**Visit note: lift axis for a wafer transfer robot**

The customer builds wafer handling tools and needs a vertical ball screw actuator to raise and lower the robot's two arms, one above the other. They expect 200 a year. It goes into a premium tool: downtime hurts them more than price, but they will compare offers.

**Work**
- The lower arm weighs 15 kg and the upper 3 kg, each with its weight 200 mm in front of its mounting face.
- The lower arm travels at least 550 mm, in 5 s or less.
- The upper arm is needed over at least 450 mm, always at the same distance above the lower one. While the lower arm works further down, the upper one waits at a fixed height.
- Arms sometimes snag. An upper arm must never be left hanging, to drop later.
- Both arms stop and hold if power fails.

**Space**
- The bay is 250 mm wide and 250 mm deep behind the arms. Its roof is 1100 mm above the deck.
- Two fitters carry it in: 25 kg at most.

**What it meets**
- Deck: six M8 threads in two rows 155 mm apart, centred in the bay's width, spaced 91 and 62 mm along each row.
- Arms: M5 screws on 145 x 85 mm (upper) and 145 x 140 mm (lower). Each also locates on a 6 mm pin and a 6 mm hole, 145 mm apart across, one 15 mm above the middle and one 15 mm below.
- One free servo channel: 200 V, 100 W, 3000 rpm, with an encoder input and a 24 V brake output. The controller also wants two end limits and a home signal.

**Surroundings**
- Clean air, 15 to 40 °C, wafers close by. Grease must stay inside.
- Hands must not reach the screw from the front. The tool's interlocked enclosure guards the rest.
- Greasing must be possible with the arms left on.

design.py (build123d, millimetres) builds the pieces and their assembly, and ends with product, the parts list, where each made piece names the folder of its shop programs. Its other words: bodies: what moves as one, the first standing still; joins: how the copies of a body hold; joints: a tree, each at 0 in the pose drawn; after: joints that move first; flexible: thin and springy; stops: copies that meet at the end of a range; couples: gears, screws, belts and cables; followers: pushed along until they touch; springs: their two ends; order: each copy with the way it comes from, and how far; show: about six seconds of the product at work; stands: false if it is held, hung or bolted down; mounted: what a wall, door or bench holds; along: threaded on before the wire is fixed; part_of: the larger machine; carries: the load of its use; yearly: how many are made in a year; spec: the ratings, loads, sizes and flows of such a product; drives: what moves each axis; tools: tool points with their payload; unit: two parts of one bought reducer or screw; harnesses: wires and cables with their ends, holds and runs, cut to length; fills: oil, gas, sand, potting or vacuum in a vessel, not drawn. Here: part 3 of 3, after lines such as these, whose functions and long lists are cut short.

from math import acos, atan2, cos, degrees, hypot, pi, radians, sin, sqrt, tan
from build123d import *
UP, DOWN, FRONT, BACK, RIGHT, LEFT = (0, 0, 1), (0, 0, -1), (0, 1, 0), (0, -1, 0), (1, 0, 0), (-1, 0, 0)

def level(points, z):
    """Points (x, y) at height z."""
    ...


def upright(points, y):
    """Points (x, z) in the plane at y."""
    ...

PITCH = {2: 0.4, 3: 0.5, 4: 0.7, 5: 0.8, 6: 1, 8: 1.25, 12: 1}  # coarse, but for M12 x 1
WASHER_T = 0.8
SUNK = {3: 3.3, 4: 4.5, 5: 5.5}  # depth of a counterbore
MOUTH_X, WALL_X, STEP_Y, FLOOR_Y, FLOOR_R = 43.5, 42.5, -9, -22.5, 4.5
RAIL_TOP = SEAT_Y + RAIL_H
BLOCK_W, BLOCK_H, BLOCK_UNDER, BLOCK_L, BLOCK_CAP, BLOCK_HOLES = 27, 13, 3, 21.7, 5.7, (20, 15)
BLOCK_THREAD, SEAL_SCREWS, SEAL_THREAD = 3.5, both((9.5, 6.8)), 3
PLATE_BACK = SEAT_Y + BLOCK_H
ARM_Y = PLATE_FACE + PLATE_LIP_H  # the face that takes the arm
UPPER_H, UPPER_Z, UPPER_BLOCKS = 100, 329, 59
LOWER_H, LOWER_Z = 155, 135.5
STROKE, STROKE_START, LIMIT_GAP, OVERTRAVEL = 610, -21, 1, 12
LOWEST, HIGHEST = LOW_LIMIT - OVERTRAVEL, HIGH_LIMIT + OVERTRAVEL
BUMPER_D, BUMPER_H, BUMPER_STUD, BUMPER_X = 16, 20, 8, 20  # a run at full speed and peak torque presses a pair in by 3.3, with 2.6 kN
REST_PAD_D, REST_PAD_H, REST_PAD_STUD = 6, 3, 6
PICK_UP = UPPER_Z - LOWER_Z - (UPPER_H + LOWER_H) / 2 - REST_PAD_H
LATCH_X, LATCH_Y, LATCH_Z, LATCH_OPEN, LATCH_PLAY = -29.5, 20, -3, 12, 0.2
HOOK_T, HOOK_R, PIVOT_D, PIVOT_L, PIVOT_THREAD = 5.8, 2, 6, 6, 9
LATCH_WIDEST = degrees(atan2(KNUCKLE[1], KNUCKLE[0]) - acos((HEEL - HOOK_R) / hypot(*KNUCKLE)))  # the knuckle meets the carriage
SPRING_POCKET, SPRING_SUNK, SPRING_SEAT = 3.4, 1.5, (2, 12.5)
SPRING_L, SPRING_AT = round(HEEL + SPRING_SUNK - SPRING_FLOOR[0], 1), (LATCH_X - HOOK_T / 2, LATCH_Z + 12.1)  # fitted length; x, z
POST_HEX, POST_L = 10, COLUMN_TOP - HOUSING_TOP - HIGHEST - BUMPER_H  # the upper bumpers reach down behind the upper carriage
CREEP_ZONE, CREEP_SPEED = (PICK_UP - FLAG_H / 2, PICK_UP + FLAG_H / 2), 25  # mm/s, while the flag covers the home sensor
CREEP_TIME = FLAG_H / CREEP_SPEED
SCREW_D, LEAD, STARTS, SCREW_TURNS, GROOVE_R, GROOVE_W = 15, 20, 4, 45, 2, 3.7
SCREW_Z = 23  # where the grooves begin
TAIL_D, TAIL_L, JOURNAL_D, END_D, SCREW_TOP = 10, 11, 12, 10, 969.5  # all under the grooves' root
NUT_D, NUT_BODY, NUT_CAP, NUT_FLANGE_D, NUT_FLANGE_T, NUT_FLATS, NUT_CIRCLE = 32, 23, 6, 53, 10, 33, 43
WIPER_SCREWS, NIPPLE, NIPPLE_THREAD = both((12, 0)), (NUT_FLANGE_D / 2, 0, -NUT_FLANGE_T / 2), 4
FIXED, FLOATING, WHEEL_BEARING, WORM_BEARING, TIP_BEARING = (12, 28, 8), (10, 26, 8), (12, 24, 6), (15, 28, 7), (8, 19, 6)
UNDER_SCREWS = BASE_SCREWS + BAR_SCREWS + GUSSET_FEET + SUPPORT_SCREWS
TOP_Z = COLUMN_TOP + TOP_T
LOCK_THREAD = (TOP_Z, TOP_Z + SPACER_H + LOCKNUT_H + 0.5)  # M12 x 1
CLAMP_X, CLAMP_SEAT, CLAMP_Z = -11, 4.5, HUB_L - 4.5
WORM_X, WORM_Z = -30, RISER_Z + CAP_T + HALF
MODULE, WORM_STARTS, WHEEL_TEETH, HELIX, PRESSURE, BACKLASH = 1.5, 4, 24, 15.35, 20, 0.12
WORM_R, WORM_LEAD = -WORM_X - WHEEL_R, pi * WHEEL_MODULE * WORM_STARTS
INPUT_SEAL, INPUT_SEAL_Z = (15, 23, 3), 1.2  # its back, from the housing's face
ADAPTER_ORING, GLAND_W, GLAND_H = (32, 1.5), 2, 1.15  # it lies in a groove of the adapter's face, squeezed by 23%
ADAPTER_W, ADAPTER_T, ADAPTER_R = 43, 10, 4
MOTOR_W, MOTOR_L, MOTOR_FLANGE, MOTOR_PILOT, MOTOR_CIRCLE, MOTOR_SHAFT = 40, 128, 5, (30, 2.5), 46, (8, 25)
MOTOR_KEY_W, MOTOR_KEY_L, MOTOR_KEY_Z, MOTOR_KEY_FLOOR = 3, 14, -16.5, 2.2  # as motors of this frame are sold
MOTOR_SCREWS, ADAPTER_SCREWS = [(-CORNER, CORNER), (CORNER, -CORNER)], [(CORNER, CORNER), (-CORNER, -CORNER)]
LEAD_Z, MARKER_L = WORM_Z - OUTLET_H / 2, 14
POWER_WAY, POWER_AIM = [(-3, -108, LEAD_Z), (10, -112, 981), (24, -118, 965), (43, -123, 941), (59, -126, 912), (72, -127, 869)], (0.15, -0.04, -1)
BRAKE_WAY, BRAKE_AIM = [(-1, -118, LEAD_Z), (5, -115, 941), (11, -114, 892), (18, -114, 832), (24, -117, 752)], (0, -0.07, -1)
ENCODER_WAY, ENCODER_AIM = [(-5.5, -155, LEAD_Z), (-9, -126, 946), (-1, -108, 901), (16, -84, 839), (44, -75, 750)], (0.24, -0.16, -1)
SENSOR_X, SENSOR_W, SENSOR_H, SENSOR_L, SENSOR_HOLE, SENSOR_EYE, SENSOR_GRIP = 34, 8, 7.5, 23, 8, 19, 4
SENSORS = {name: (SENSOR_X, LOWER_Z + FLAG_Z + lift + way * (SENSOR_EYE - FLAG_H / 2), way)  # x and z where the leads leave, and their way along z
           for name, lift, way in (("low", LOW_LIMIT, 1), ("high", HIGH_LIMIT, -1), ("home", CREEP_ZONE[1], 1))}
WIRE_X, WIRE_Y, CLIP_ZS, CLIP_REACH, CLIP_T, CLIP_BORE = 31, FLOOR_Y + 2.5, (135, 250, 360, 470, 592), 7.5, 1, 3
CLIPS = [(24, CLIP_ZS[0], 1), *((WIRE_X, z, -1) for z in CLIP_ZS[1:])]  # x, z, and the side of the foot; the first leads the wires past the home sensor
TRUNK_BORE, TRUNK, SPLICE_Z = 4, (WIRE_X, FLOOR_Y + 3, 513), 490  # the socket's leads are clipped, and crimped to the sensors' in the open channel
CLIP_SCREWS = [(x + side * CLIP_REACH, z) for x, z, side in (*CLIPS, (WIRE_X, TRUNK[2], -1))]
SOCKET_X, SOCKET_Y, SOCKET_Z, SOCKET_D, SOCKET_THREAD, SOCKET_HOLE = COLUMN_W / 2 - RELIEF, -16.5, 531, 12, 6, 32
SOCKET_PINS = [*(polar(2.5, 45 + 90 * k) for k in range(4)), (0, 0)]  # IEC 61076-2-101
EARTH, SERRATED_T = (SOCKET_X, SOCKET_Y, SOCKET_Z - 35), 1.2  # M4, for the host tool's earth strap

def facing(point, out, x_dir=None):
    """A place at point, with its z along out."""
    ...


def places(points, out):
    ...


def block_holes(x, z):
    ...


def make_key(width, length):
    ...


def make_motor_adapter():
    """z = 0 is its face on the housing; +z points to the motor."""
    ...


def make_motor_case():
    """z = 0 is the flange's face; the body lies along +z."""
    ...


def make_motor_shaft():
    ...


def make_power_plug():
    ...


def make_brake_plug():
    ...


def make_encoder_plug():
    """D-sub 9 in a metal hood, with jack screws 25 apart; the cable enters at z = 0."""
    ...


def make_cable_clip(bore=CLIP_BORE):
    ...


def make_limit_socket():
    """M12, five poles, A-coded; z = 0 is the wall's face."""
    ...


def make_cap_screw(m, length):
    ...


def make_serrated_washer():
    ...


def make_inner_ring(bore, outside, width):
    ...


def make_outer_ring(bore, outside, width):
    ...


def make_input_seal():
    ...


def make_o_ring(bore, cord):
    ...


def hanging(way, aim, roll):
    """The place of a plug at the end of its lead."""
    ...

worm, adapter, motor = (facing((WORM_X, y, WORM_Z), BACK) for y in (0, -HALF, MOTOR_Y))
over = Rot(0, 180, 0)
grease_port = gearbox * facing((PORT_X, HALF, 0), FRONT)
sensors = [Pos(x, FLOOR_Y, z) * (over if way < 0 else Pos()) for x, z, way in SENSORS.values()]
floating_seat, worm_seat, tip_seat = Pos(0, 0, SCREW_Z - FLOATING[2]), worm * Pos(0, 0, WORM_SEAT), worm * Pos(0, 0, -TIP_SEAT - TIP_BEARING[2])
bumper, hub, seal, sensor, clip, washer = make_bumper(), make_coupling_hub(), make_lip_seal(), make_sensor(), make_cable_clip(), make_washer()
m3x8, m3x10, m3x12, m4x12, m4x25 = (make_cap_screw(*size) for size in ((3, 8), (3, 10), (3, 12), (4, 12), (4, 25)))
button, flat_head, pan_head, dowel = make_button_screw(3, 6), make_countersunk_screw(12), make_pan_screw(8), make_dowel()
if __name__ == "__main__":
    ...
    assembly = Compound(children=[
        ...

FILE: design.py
        worm_seat * make_inner_ring(*WORM_BEARING),  # Input bearing inner-1
        worm_seat * make_outer_ring(*WORM_BEARING),  # Input bearing outer-1
        tip_seat * make_inner_ring(*TIP_BEARING),  # Tip bearing inner-1
        tip_seat * make_outer_ring(*TIP_BEARING),  # Tip bearing outer-1
        grease_port * washer,  # Grease port washer-1
        grease_port * Pos(0, 0, WASHER_T) * make_cap_screw(4, 6),  # Grease port screw-1
        adapter * make_motor_adapter(),  # Motor adapter-1
        adapter * Pos(0, 0, GLAND_H / 2) * make_o_ring(*ADAPTER_ORING),  # Adapter O-ring-1
        adapter * Pos(0, 0, INPUT_SEAL_Z) * over * make_input_seal(),  # Input lip seal-1
        *[adapter * at * m4x12 for at in places(level(ADAPTER_SCREWS, ADAPTER_T - SUNK[4]), UP)],  # Adapter screw
        motor * make_motor_case(),  # Motor case-1
        motor * make_motor_shaft(),  # Motor shaft-1
        motor * Pos(MOTOR_KEY_FLOOR, 0, MOTOR_KEY_Z) * make_key(MOTOR_KEY_W, MOTOR_KEY_L),  # Motor key-1
        *[motor * at * m4x12 for at in places(level(MOTOR_SCREWS, MOTOR_FLANGE), UP)],  # Motor screw
        hanging(POWER_WAY, POWER_AIM, 225) * make_power_plug(),  # Power plug-1
        hanging(BRAKE_WAY, BRAKE_AIM, 210) * make_brake_plug(),  # Brake plug-1
        hanging(ENCODER_WAY, ENCODER_AIM, -20) * make_encoder_plug(),  # Encoder plug-1
        *[at * sensor for at in sensors],  # Sensor
        *[at * facing((0, SENSOR_GRIP, -SENSOR_HOLE), FRONT) * m3x10 for at in sensors],  # Sensor screw
        *[Pos(x, WIRE_Y, z) * (over if side > 0 else Pos()) * clip for x, z, side in CLIPS],  # Cable clip
        Pos(TRUNK) * make_cable_clip(TRUNK_BORE),  # Trunk clip-1
        *[at * button for at in places(upright(CLIP_SCREWS, FLOOR_Y + CLIP_T), FRONT)],  # Clip screw
        facing((SOCKET_X, SOCKET_Y, SOCKET_Z), RIGHT) * make_limit_socket(),  # Limit socket-1
        facing(EARTH, RIGHT) * make_serrated_washer(),  # Serrated washer-1
        facing(EARTH, RIGHT) * Pos(0, 0, SERRATED_T) * washer,  # Earth washer-1
        facing(EARTH, RIGHT) * Pos(0, 0, SERRATED_T + WASHER_T) * make_cap_screw(4, 8),  # Earth screw-1
    ])


def copies(name, last, first=1):
    return [f"{name}-{k}" for k in range(first, last + 1)]


def guide(k):
    """A guide block with its two caps and their screws."""
    return [f"Guide block-{k}", *copies("Guide block cap", 2 * k, 2 * k - 1), *copies("Seal screw", 4 * k, 4 * k - 3)]


def bearing(name, k=1):
    return [f"{name} bearing inner-{k}", f"{name} bearing outer-{k}"]


def thread(male, d, start, end, pitch=None):
    return {"male": male, "d": d, "pitch": pitch or PITCH[d], "from": start, "to": end}


def put(what, way, travel, **more):
    return {"put": [what] if isinstance(what, str) else what, "from": way, "travel": travel, **more}


def slide_on(k):
    """A guide block goes onto its rail from the top."""
    parts = guide(k)
    return [{"group": f"block {k}", "steps": [{"put": parts[:3]}, put(parts[3:5], DOWN, 15), put(parts[5:], UP, 15)]}, put(f"@block {k}", UP, 900)]


def motor_lead(name, way, out, aim, by, length, marker, kind, d, cores, **boot):
    """A lead that hangs free, with a marker sleeve that far from its plug, and maybe a boot between them; length is from the motor to the sleeve."""
    sleeve = {key: {"at": list(Vector(way[-1]) - Vector(aim).normalized() * far), "along": aim} for key, far in (("a", marker + MARKER_L), ("b", marker)) if far}
    return {"name": f"{name} lead", "after": "Motor case-1",
            "ends": {"motor": {"on": "Motor case-1", "by": "lead", "at": way[0], "out": out},
                     "plug": {"on": f"{name} plug-1", "drawn": f"{name} plug-1", "by": by, "at": way[-1], "out": [-v for v in aim]}},
            "holds": sleeve,
            "runs": [["motor", length, *way[1:-1], "a"], {"via": ["a", MARKER_L, "b" if marker else "plug"], "cover": "white shrink"}] + [{"via": ["b", marker, "plug"], **boot}] * bool(marker),
            "cables": [{"kind": kind, "d": d, "from": "motor", "to": "plug", "cores": [[net, str(k), str(k), colour, amps] for k, (net, colour, amps) in enumerate(cores, 1)]}]}


ALUMINIUM, STAINLESS, ANODISED = "aluminium 6061-T6", "stainless steel 303", "#d4d3cd anodised aluminium"
MADE = {
    **{name: (ALUMINIUM, ANODISED) for name in ("Base plate", "Gusset", "Stop bar", "Top plate", "Stop block", "Support block", "Lower carriage", "Upper carriage",
                                                "Nut housing", "Stop lug", "Latch bracket", "Riser", "Gearbox housing", "Lower cap")},
    **{name: (STAINLESS, "stainless steel") for name in ("Locating pin", "Bearing retainer", "Bearing spacer", "Locknut", "Upper cap", "Output shaft", "Wheel spacer", "Lock spacer")},
    "Column": ("aluminium 6063-T6", "#ececec anodised aluminium"),
    "Front cover": ("aluminium 5052-H32", "#b4b1ab anodised aluminium"),
    "Riser cover": ("aluminium 5052-H32", ANODISED),
    "Motor adapter": (ALUMINIUM, "aluminium"),
    "Grease cup": ("acetal (POM)", "black plastic"),
    "Limit flag": ("steel DC01", "nickel"),
    **{name: ("stainless steel 420", "stainless steel") for name in ("Latch hook", "Screw collar")},
    "Latch spring": ("stainless steel 304", "stainless steel"),
    "Locknut slug": ("brass C360", "brass"),
}
STANDARD = {
    "ISO4762 M3x8": ["Block screw", "Lug screw"], "ISO4762 M3x10": ["Rail screw", "Sensor screw", "Stop block screw"],
    "ISO4762 M3x12": ["Retainer screw", "Bracket screw"], "ISO4762 M4x12": ["Adapter screw", "Motor screw", "Housing screw", "Gearbox screw"],
    "ISO4762 M4x25": ["Top plate screw"], "ISO4762 M5x16": ["Base screw"], "ISO4762 M5x20": ["Flange screw"], "ISO4762 M5x30": ["Gusset screw", "Lock screw"],
    "ISO7380 M3x5": ["Flag screw"], "ISO7380 M3x6": ["Riser cover screw", "Clip screw"], "ISO10642 M3x12": ["Cover screw", "Lower cap screw"],
    "ISO7380 M8x10": ["Nut port screw"], "ISO4026 M3x4": ["Locknut set screw"], "ISO2338 4x12": ["Dowel"],
    "ISO7045 M2x8": ["Seal screw", "Wiper screw"], "ISO4762 M4x6": ["Grease port screw"], "ISO4762 M4x8": ["Earth screw"], "ISO7089 M4": ["Earth washer"],
}
BEARINGS = {
    "BEARING 6000": ["Floating bearing inner", "Floating bearing outer"], "BEARING 6901": ["Output bearing inner", "Output bearing outer"],
    "BEARING 6902": ["Input bearing inner", "Input bearing outer"], "BEARING 698": ["Tip bearing inner", "Tip bearing outer"],
    "sealed angular contact ball bearing 7001, 12 x 28 x 8": ["Fixed bearing inner", "Fixed bearing outer"],
}
GUIDE = "miniature linear ball guide, size 12, stainless"
BALL_SCREW = "rolled ball screw 15 x 20, four starts, with flanged nut and machined ends"
COUPLING = "disc coupling 44 x 34, 10 N m, bores 10, with keywayed clamp hubs"  # the drive stalls at 4.5 N m; a crash into the bumpers asks 7.1
WORM_SET = "of a matched stock worm set, module 1.5, 6:1, centres 30, right hand"
MOTOR = "AC servo motor 200 V 100 W, 40 frame, with keyed shaft, encoder, 24 V holding brake and leads"
SOCKET_LEADS = [("+24V", "brown", 0.075), ("LIMIT_HIGH", "white", 0.01), ("0V", "blue", 0.045), ("LIMIT_LOW", "black", 0.01), ("HOME", "grey", 0.01)]

product = {
    "name": "Vertical ball screw linear actuator",
    "yearly": 200,
    "part_of": "wafer transfer robot",
    "stands": False,
    "mounted": ["Base plate-1"],  # by six M8 screws of the host tool; left unbolted, it tips at less than 10 degrees
    "pieces": {
        **{name: {"folder": name.lower().replace(" ", "_"), "material": material, "finish": finish} for name, (material, finish) in MADE.items()},
        **{name: {"bought": size, "finish": "stainless steel"} for size, names in STANDARD.items() for name in names},
        **{name: {"bought": size, "finish": "steel"} for size, names in BEARINGS.items() for name in names},
        "Riser screw": {"bought": "ISO4762 M5x40", "finish": "blackened steel"},
        "Clamp screw": {"bought": "ISO4762 M4x12", "finish": "blackened steel"},  # 12.9, 4 N m
        "Guide rail": {"bought": GUIDE, "material": "stainless steel 440C", "finish": "steel", "grams": 590},
        "Guide block": {"bought": GUIDE, "material": "stainless steel 440C", "finish": "steel", "grams": 30,
                        "threads": [thread(False, 3, (x, BLOCK_H, z), (x, BLOCK_H - BLOCK_THREAD, z)) for x, z in block_holes(0, 0)]
                        + [thread(False, 2, (x, y, side * BLOCK_L / 2), (x, y, side * (BLOCK_L / 2 - SEAL_THREAD))) for x, y in SEAL_SCREWS for side in (-1, 1)]},
        "Guide block cap": {"bought": GUIDE, "material": "acetal (POM)", "finish": "black plastic", "grams": 2},
        "Ball screw": {"bought": BALL_SCREW, "material": "alloy steel 42CrMo4", "finish": "blackened steel", "grams": 1090,
                       "threads": [thread(True, JOURNAL_D, *((0, 0, z - SCREW_Z) for z in LOCK_THREAD))]},
        "Ball nut": {"bought": BALL_SCREW, "material": "case-hardening steel 16MnCr5", "finish": "steel", "grams": 215,
                     "threads": [thread(False, 2, (x, y, z), (x, y, z - side * SEAL_THREAD)) for x, y in WIPER_SCREWS for z, side in ((-NUT_FLANGE_T, -1), (NUT_BODY, 1))]
                     + [thread(False, 4, NIPPLE, (NIPPLE[0] - NIPPLE_THREAD - 1.5, *NIPPLE[1:]))]},
        "Grease nipple": {"bought": "straight grease nipple M4", "material": "brass C360", "finish": "nickel", "threads": [thread(True, 4, (0, 0, 0), (0, 0, -NIPPLE_THREAD))]},
        "Ball nut cap": {"bought": BALL_SCREW, "material": "acetal (POM)", "finish": "black plastic", "grams": 5},
        "Circlip": {"bought": "circlip DIN 471 10 x 1", "material": "spring steel", "finish": "blackened steel", "flexible": True},
        "Coupling hub": {"bought": COUPLING, "material": ALUMINIUM, "finish": "aluminium", "grams": 33,
                         "threads": [thread(False, 4, (CLAMP_X, -0.5, CLAMP_Z), (CLAMP_X, -9.5, CLAMP_Z))]},
        "Coupling discs": {"bought": COUPLING, "material": "stainless spring steel 301", "finish": "stainless steel", "grams": 9},
        "Coupling key": {"bought": "parallel key DIN 6885 A 3 x 3 x 12", "material": "steel C45", "finish": "steel"},
        "Worm": {"bought": f"hardened and ground four-start worm shaft with machined ends, {WORM_SET}", "material": "alloy steel 42CrMo4", "finish": "steel"},
        "Worm wheel": {"bought": f"hobbed and throated wheel, 24 teeth, bore 12 H7 with keyway, {WORM_SET}", "material": "bronze CuSn12", "finish": "bronze"},
        "Key": {"bought": "parallel key DIN 6885 A 4 x 4 x 14", "material": "steel C45", "finish": "steel"},
        "Motor key": {"bought": "parallel key DIN 6885 A 3 x 3 x 14", "material": "steel C45", "finish": "steel"},  # 18 MPa at the motor's peak
        "Lip seal": {"bought": "rotary shaft lip seal 12 x 20 x 5, FKM", "material": "rubber FKM", "finish": "black rubber"},

        "Input lip seal": {"bought": "rotary shaft lip seal 15 x 23 x 3, NBR", "material": "rubber NBR", "finish": "black rubber"},
        "Output shim": {"bought": "shim ring 20 x 24 x 0.3", "material": "stainless spring steel 301", "finish": "stainless steel"},
        "Tip shim": {"bought": "shim ring 15 x 19 x 0.3", "material": "stainless spring steel 301", "finish": "stainless steel"},
        "Grease port washer": {"bought": "NYLON M4"},
        "O-ring": {"bought": "ORING 39x1.5", "material": "rubber FKM"},
        "Adapter O-ring": {"bought": "ORING 32x1.5", "material": "rubber FKM"},
        "Rest pad": {"bought": "urethane stop pad 6 x 3, 80 Shore A, with M3 stud", "material": "rubber PU", "finish": "black rubber",
                     "threads": [thread(True, 3, (0, 0, 0), (0, 0, -REST_PAD_STUD))]},
        **{name: {"bought": "hardened dowel pin ISO 8734 5 x 20", "material": "stainless steel 420", "finish": "stainless steel"} for name in ("Catch pin", "Trip pin")},
        "Pivot screw": {"bought": "hardened shoulder screw 6 x 6, M5", "material": "stainless steel 420", "finish": "stainless steel",
                        "threads": [thread(True, 5, (0, 0, 0), (0, 0, -PIVOT_THREAD))]},
        "Glide tape": {"bought": "self-adhesive UHMW-PE glide tape 12 x 0.5", "material": "UHMW-PE", "finish": "black plastic"},
        "Bumper": {"bought": "urethane bumper 16 x 20, 90 Shore A, with M5 stud", "material": "rubber PU", "finish": "black rubber", "grams": 8,
                   "threads": [thread(True, 5, (0, 0, 0), (0, 0, -BUMPER_STUD))]},
        "Bumper post": {"bought": "hexagon standoff M5 x 50, male and female, 10 across flats", "material": STAINLESS, "finish": "stainless steel",
                        "threads": [thread(True, 5, (0, 0, 0), (0, 0, -BUMPER_STUD)), thread(False, 5, (0, 0, POST_L), (0, 0, POST_L - BUMPER_STUD - 2))]},
        "Motor case": {"bought": MOTOR, "finish": "#232124 paint", "grams": 820},
        "Motor shaft": {"bought": MOTOR, "material": "steel C45", "finish": "steel"},
        "Power plug": {"bought": "4-way latching plug, 4.2 pitch, with strain-relief shell", "material": "PA6", "finish": "black plastic", "grams": 9},
        "Brake plug": {"bought": "2-way latching plug, 4.2 pitch, with strain-relief shell", "material": "PA6", "finish": "black plastic", "grams": 6},
        "Encoder plug": {"bought": "D-sub 9 plug with metal hood", "material": "zinc", "finish": "chrome", "grams": 35},
        "Sensor": {"bought": "flat inductive proximity sensor 24 V 15 mA, range 2.5 mm, three leads, normally closed, with a fixing slot", "finish": "black plastic", "grams": 4},
        "Cable clip": {"bought": "nylon P-clip for a 3 mm cable", "material": "PA6", "finish": "white plastic"},
        "Trunk clip": {"bought": "nylon P-clip for a 4 mm cable", "material": "PA6", "finish": "white plastic"},
        "Serrated washer": {"bought": "serrated lock washer DIN 6798 A 4.3", "material": "stainless spring steel 301", "finish": "stainless steel"},
        "Limit socket": {"bought": "M12 panel inlet, 5 poles, with potted leads, for the 24 V supply and three signals", "finish": "nickel", "grams": 12,
                         "threads": [thread(True, SOCKET_D, (0, 0, 0), (0, 0, -SOCKET_THREAD), 1)]},
    },
    "bodies": {
        "frame": ["Base plate-1"],
        "lower carriage": ["Lower carriage-1", "Locating pin-1", "Nut housing-1", "Grease cup-1", "Ball nut-1", "Grease nipple-1", "Limit flag-1",
                           *(c for k in (1, 2, 3, 4) for c in guide(k)), *copies("Block screw", 16), *copies("Ball nut cap", 2), *copies("Flange screw", 4),
                           *copies("Housing screw", 4), *copies("Wiper screw", 4), *copies("Flag screw", 2), "Rest pad-2", "Catch pin-1", *copies("Dowel", 6, 5)],
        "upper carriage": ["Upper carriage-1", "Locating pin-2", "Stop lug-1", "Rest pad-1", *copies("Lug screw", 2), *(c for k in (5, 6, 7, 8) for c in guide(k)), *copies("Block screw", 32, 17),
                           "Latch bracket-1", *copies("Bracket screw", 3), "Pivot screw-1", "Latch spring-1"],
        "latch": ["Latch hook-1"],
        "screw": ["Ball screw-1", "Floating bearing inner-1", "Circlip-1", "Screw collar-1", *copies("Fixed bearing inner", 2), "Bearing spacer-1", "Locknut-1", "Locknut slug-1",
                  "Locknut set screw-1", *copies("Coupling hub", 2), "Coupling discs-1", *copies("Clamp screw", 2), *copies("Coupling key", 2),
                  "Output shaft-1", "Key-1", "Worm wheel-1", "Wheel spacer-1", *copies("Output bearing inner", 2)],
        "rotor": ["Worm-1", "Motor shaft-1", "Motor key-1", "Input bearing inner-1", "Tip bearing inner-1"],
    },
    "joins": [
        # Dowels are m6 in H7, a light tap fit, and shut in by blind holes; but for the latch's pins they are drawn at their nominal size
        *([pin, "Column-1", "press"] for pin in (*copies("Dowel", 2), "Trip pin-1")),
        *([pin, "Top plate-1", "press"] for pin in copies("Dowel", 4, 3)),
        *([pin, "Nut housing-1", "press"] for pin in (*copies("Dowel", 6, 5), "Catch pin-1")),
        # Retaining compound holds the pins; the tapes are self-adhesive
        ["Locating pin-1", "Lower carriage-1", "glue"], ["Locating pin-2", "Upper carriage-1", "glue"], *([tape, "Front cover-1", "glue"] for tape in copies("Glide tape", 2)),
        ["Grease cup-1", "Nut housing-1", "snap"], ["Upper cap-1", "Gearbox housing-1", "press"],
        # The seals' rubber rims are 0.2 oversize as sold, and drawn as fitted
        ["Lip seal-1", "Lower cap-1", "press"], ["Lip seal-2", "Upper cap-1", "press"], ["Input lip seal-1", "Motor adapter-1", "press"],
        # Inner rings sit on k5 journals; that of the bought screw is drawn at its nominal size
        ["Floating bearing inner-1", "Ball screw-1", "press"], ["Input bearing inner-1", "Worm-1", "press"], ["Tip bearing inner-1", "Worm-1", "press"],
        *([inner, "Output shaft-1", "press"] for inner in copies("Output bearing inner", 2)),
        ["Motor key-1", "Motor shaft-1", "press"], ["Coupling hub-1", "Ball screw-1", "clamp"], ["Coupling hub-2", "Output shaft-1", "clamp"],
    ],
    "joints": [
        {"name": "lift", "type": "slide", "on": "frame", "moves": "lower carriage", "at": (0, RAIL_TOP, LOWER_Z), "axis": UP, "range": [LOWEST, HIGHEST]},
        {"name": "upper lift", "type": "slide", "on": "frame", "moves": "upper carriage", "at": (0, RAIL_TOP, UPPER_Z), "axis": UP, "range": [0, HIGHEST - PICK_UP]},
        {"name": "latch", "type": "hinge", "on": "upper carriage", "moves": "latch", "at": (LATCH_X - HOOK_T / 2, LATCH_Y, UPPER_Z + LATCH_Z), "axis": RIGHT,
         "range": [LATCH_OPEN - LATCH_WIDEST, LATCH_OPEN]},
        {"name": "screw", "type": "hinge", "on": "frame", "moves": "screw", "at": (0, 0, TOP_Z), "axis": UP},
        {"name": "rotor", "type": "hinge", "on": "frame", "moves": "rotor", "at": (WORM_X, 0, WORM_Z), "axis": FRONT},
    ],
    # Bumpers act in pairs, and one of each is named
    "stops": [
        {"joint": "lift", "at": LOWEST, "between": ["Lower carriage-1", "Bumper-1"]},
        {"joint": "lift", "at": HIGHEST, "between": ["Nut housing-1", "Bumper-3"]},
        {"joint": "upper lift", "at": 0, "between": ["Rest pad-1", "Stop block-1"]},
        {"joint": "latch", "at": LATCH_OPEN, "between": ["Latch hook-1", "Upper carriage-1"]},
        {"joint": "latch", "at": LATCH_OPEN - LATCH_WIDEST, "between": ["Latch hook-1", "Upper carriage-1"]},
    ],
    # The upper carriage stands on the lower one's pad
    "followers": [{"joint": "upper lift", "between": ["Upper carriage-1", "Rest pad-2"], "toward": -1},
                  {"joint": "latch", "between": ["Latch hook-1", "Trip pin-1"], "toward": 1}],
    "springs": [{"copy": "Latch spring-1", "from": ["upper carriage", (SPRING_AT[0], PLATE_BACK + SPRING_SUNK, UPPER_Z + SPRING_AT[1])],
                 "to": ["latch", (SPRING_AT[0], PLATE_BACK + SPRING_SUNK - SPRING_L, UPPER_Z + SPRING_AT[1])]}],
    "couples": [
        {"follows": "screw", "drive": "lift", "ratio": -360 / LEAD, "between": ["Ball screw-1", "Ball nut-1"], "unit": True},
        {"follows": "rotor", "drive": "screw", "ratio": WHEEL_TEETH / WORM_STARTS, "between": ["Worm-1", "Worm wheel-1"]},
    ],
    # 0.32 N m (0.95 peak) at 3000 rpm, less 0.04 for seals and bearings, through 6:1 at 82% and a lead of 20 at 90%.
    # While the home sensor is covered the controller holds the speed to CREEP_SPEED, which keeps the upper carriage's jolt under 1 g
    "drives": [{"joint": "lift", "by": ["Motor case-1", "Motor shaft-1"], "rated": 385, "peak": 1260, "speed": 166, "brake": True}],
    "tools": [{"on": "Lower carriage-1", "at": (0, ARM_Y, LOWER_Z), "payload_kg": 15}, {"on": "Upper carriage-1", "at": (0, ARM_Y, UPPER_Z), "payload_kg": 3}],
    "carries": [{"on": ["Lower carriage-1"], "newtons": 150}, {"on": ["Upper carriage-1"], "newtons": 30}],
    "fills": [{"in": "Gearbox housing-1", "of": "grease", "litres": 0.015}],
    # The host tool has the fuses, the stop button, and the interlocked enclosure that keeps hands from the carriages and the slots beside the cover.
    # Supplies, all from its servo drive and controller, which stand apart:
    #   motor    3 x 200 V, 0.7 A, and earth    power lead, 4-way plug
    #   brake    24 V, 0.26 A                   brake lead, 2-way plug
    #   encoder  5 V, 0.15 A, two data pairs    encoder lead, D-sub 9
    #   sensors  24 V, 15 mA each, 3 inputs     sensor harness, M12 socket; fused at 1 A at most
    #   frame    earth                          the host's strap, under the earth screw
    "harnesses": [
        motor_lead("Power", POWER_WAY, (0.35, -0.25, -1), POWER_AIM, "Mini-Fit 2x2", 149, 0, "4x0.5 cable", 6,
                   [("U", "red", 0.7), ("V", "white", 0.7), ("W", "black", 0.7), ("PE", "green-yellow", 0)]),
        motor_lead("Brake", BRAKE_WAY, (0.1, 0, -1), BRAKE_AIM, "Mini-Fit 2", 225, 20, "2x0.25 cable", 3.8, [("BRAKE+", "brown", 0.26), ("BRAKE-", "blue", 0.26)]),
        motor_lead("Encoder", ENCODER_WAY, (-0.25, 0.4, -1), ENCODER_AIM, "D-sub 9", 251, 18, "6x0.14 screened twisted-pair cable", 6.5,
                   [("+5V", "red", 0.15), ("GND", "black", 0.15), ("DATA+", "green", 0.02), ("DATA-", "yellow", 0.02), ("CLOCK+", "grey", 0.02), ("CLOCK-", "pink", 0.02)],
                   cover="sleeve"),
        {"name": "Sensors", "after": "Cable clip-1",
         "ends": {**{name: {"on": f"Sensor-{k}", "by": "lead", "at": (x, WIRE_Y, z), "out": (0, 0, way), "row": RIGHT, "pitch": 1} for k, (name, (x, z, way)) in enumerate(SENSORS.items(), 1)},
                  "socket": {"on": "Limit socket-1", "by": "lead", "at": (SOCKET_X - SOCKET_THREAD, SOCKET_Y, SOCKET_Z), "out": LEFT,
                             "pins": {str(k): (SOCKET_X - SOCKET_THREAD, SOCKET_Y + u, SOCKET_Z + v) for k, (u, v) in enumerate(SOCKET_PINS, 1)}},
                  "splice": {"by": "splice", "at": (WIRE_X, WIRE_Y, SPLICE_Z), "along": UP, "row": RIGHT, "pitch": 2.5}},
         "holds": {**{f"c{k}": {"by": f"Cable clip-{k}", "at": (x, WIRE_Y, z), "along": UP} for k, (x, z, _) in enumerate(CLIPS, 1)},
                   "trunk": {"by": "Trunk clip-1", "at": TRUNK, "along": UP}},
         "runs": [{"via": via, "cover": "grey sleeve"} for via in (
             ["low", 32.3, "c1"], ["c1", 115.3, "c2"], ["home", 50.2, "c2"], *([f"c{k}", CLIP_ZS[k] - CLIP_ZS[k - 1], f"c{k + 1}"] for k in (2, 3)), ["c4", 21, "splice"],
             ["high", 107, "c5", CLIP_ZS[4] - TRUNK[2], "trunk"], ["socket", 46, (WALL_X, TRUNK[1], SOCKET_Z), "trunk"], ["trunk", 24, "splice"])],
         "wires": [[net, f"socket.{pin}", f"splice.{pin}", f"AWG26 {colour}", amps] for pin, (net, colour, amps) in enumerate(SOCKET_LEADS, 1)]
         + [wire for end, pin in (("low", 4), ("high", 2), ("home", 5)) for wire in (
             ["+24V", "splice.1", f"{end}.1", "AWG28 brown", 0.025], [SOCKET_LEADS[pin - 1][0], f"splice.{pin}", f"{end}.2", "AWG28 black", 0.01],
             ["0V", "splice.3", f"{end}.3", "AWG28 blue", 0.015])]},
    ],
    "order": [
        {"put": ["Column-1"]},
        put(copies("Dowel", 2), DOWN, 20),
        put("Base plate-1", DOWN, 30), put(copies("Gusset", 2), BACK, 100), put("Support block-1", FRONT, 80), put("Stop bar-1", FRONT, 40),
        put(copies("Base screw", len(UNDER_SCREWS)), DOWN, 30), put(copies("Gusset screw", 6), FRONT, 120), put(copies("Bumper", 2), UP, 920), put("Trip pin-1", FRONT, 80),
        put(copies("Guide rail", 2), FRONT, 50), put(copies("Rail screw", 72), FRONT, 50),
        put(copies("Sensor", 3), FRONT, 80), put(copies("Sensor screw", 3), FRONT, 80), put("Limit socket-1", RIGHT, 30),
        put([*copies("Cable clip", 5), "Trunk clip-1"], FRONT, 80), put(copies("Clip screw", 6), FRONT, 80),
        *(step for k in range(1, 9) for step in slide_on(k)),
        {"group": "nut housing", "steps": [{"put": ["Nut housing-1"]}, put(copies("Dowel", 6, 5), FRONT, 20), put("Catch pin-1", LEFT, 30)]},
        {"group": "screw", "steps": [
            {"put": ["Ball screw-1", "Ball nut-1", *copies("Ball nut cap", 2)]}, put(copies("Wiper screw", 2), DOWN, 160), put(copies("Wiper screw", 4, 3), UP, 800),
            put("Grease nipple-1", RIGHT, 15), put("@nut housing", UP, 820), put(copies("Flange screw", 4), DOWN, 170), put("Grease cup-1", UP, 750),
            put(bearing("Floating"), DOWN, 20), put("Circlip-1", DOWN, 10), put("Screw collar-1", UP, 60)]},
        {"put": ["@screw"], "path": [(0, 0, 30), (0, 90, 0)]},
        {"group": "lower carriage", "steps": [
            {"put": ["Lower carriage-1"]}, put("Locating pin-1", FRONT, 20), put("Rest pad-2", UP, 20), put("Limit flag-1", BACK, 60), put(copies("Flag screw", 2), BACK, 60)]},
        put("@lower carriage", FRONT, 80), put(copies("Block screw", 16), FRONT, 30), put(copies("Housing screw", 4), FRONT, 30),
        {"group": "latch", "steps": [{"put": ["Latch bracket-1"]}, put("Latch hook-1", LEFT, 20), put("Pivot screw-1", LEFT, 30), put("Latch spring-1", FRONT, 15)]},
        {"group": "upper carriage", "steps": [
            {"put": ["Upper carriage-1"]}, put("Locating pin-2", FRONT, 20), put("Stop lug-1", LEFT, 20), put(copies("Lug screw", 2), LEFT, 20), put("Rest pad-1", DOWN, 20),
            put("@latch", BACK, 30), put(copies("Bracket screw", 3), BACK, 30)]},  # the bracket is set to a gauge from the plate's lower edge, for the hook's play
        put("Stop block-1", LEFT, 30), put(copies("Stop block screw", 2), LEFT, 30), put("@upper carriage", FRONT, 60), put(copies("Block screw", 32, 17), FRONT, 30),
        {"group": "top plate", "steps": [{"put": ["Top plate-1"]}, put(copies("Dowel", 4, 3), UP, 20), put(copies("Bumper post", 2), DOWN, 20), put(copies("Bumper", 4, 3), DOWN, 20)]},
        # The top plate's screws go in finger tight, and are tightened from above once the locknut is on and the nut is run up, which centres the plate
        put("@top plate", UP, 60), put(copies("Top plate screw", 4), UP, 60),
        put(bearing("Fixed", 1), UP, 60), put(bearing("Fixed", 2), UP, 60), put("Bearing spacer-1", UP, 40), put("Locknut-1", UP, 40),
        put("Locknut slug-1", FRONT, 50), put("Locknut set screw-1", FRONT, 50), put("Bearing retainer-1", UP, 40), put(copies("Retainer screw", 4), UP, 40),
        # The clamp screws go in loose, and are tightened through the riser's window once the gearbox is on
        put("Coupling key-1", LEFT, 10), put([*copies("Coupling hub", 2), "Coupling discs-1"], UP, 20), put(copies("Clamp screw", 2), FRONT, 60),
        {"group": "wheel", "steps": [
            {"put": ["Output shaft-1"]}, put("Key-1", RIGHT, 10), put("Worm wheel-1", UP, 40), put("Wheel spacer-1", UP, 30),
            put(bearing("Output", 1), DOWN, 40), put(bearing("Output", 2), UP, 20)]},
        {"group": "worm", "steps": [{"put": ["Worm-1"]}, put(bearing("Tip"), FRONT, 15), put(bearing("Input"), BACK, 25)]},
        {"group": "lower cap", "steps": [{"put": ["Lower cap-1"]}, put("Lip seal-1", UP, 20), put("Output shim-1", UP, 15), put("O-ring-1", UP, 15)]},
        {"group": "adapter", "steps": [{"put": ["Motor adapter-1"]}, put("Input lip seal-1", FRONT, 10), put("Adapter O-ring-1", FRONT, 10)]},
        {"group": "gearbox", "steps": [
            {"put": ["Gearbox housing-1"]}, put("Upper cap-1", DOWN, 60), put("@wheel", DOWN, 60),
            put("@lower cap", DOWN, 40), put(copies("Lower cap screw", 4), DOWN, 40), put("Lip seal-2", UP, 20),
            put("Tip shim-1", BACK, 60), put("@worm", BACK, 60, lead=WORM_LEAD, at=(WORM_X, 0, WORM_Z)),
            put("@adapter", BACK, 20), put(copies("Adapter screw", 2), BACK, 30),
            put("Grease port washer-1", FRONT, 10), put("Grease port screw-1", FRONT, 15), put("Coupling key-2", RIGHT, 10)]},
        put("Riser-1", UP, 60), put(copies("Riser screw", 4), UP, 70), put("Lock spacer-1", BACK, 20), put("Lock screw-1", BACK, 40), put("@gearbox", UP, 40), put(copies("Gearbox screw", 4), UP, 70),
        put("Riser cover-1", FRONT, 30), put(copies("Riser cover screw", 2), FRONT, 30),
        {"group": "motor", "steps": [{"put": ["Motor case-1", "Motor shaft-1", "Power plug-1", "Brake plug-1", "Encoder plug-1"]}, put("Motor key-1", RIGHT, 10)]},
        put("@motor", BACK, 40), put(copies("Motor screw", 2), BACK, 150),  # shaft and key go in with paste against fretting
        *(put(copy, RIGHT, 20) for copy in ("Serrated washer-1", "Earth washer-1", "Earth screw-1", "Nut port screw-1")),
        {"group": "cover", "steps": [{"put": ["Front cover-1"]}, put(copies("Glide tape", 2), BACK, 10)]},
        put("@cover", FRONT, 20), put(copies("Cover screw", 6), FRONT, 20),
    ],
    "show": [
        {"move": {"lift": CREEP_ZONE[0]}, "seconds": 0.4}, {"move": {"lift": CREEP_ZONE[1]}, "seconds": CREEP_TIME, "steady": True}, {"move": {"lift": STROKE_START + STROKE}, "seconds": 3.2},
        {"move": {"lift": CREEP_ZONE[1]}, "seconds": 3.2}, {"move": {"lift": CREEP_ZONE[0]}, "seconds": CREEP_TIME, "steady": True}, {"move": {"lift": 0}, "seconds": 0.4},
    ],
    "spec": {
        "grams": 20000,
        "size": [None, None, 1048], "volts": 200, "watts": 100, "rpm": 3000, "range_c": [15, 40],
        "loads": [{"on": "Lower carriage-1", "newtons": 150, "way": DOWN, "at": (0, ARM_Y + 200, LOWER_Z)}],  # the overhung arm
        "mates": [["Motor adapter-1", "PCD 46"], ["Upper carriage-1", "holes 145 x 85"], ["Lower carriage-1", "holes 145 x 140"]],
    },
}
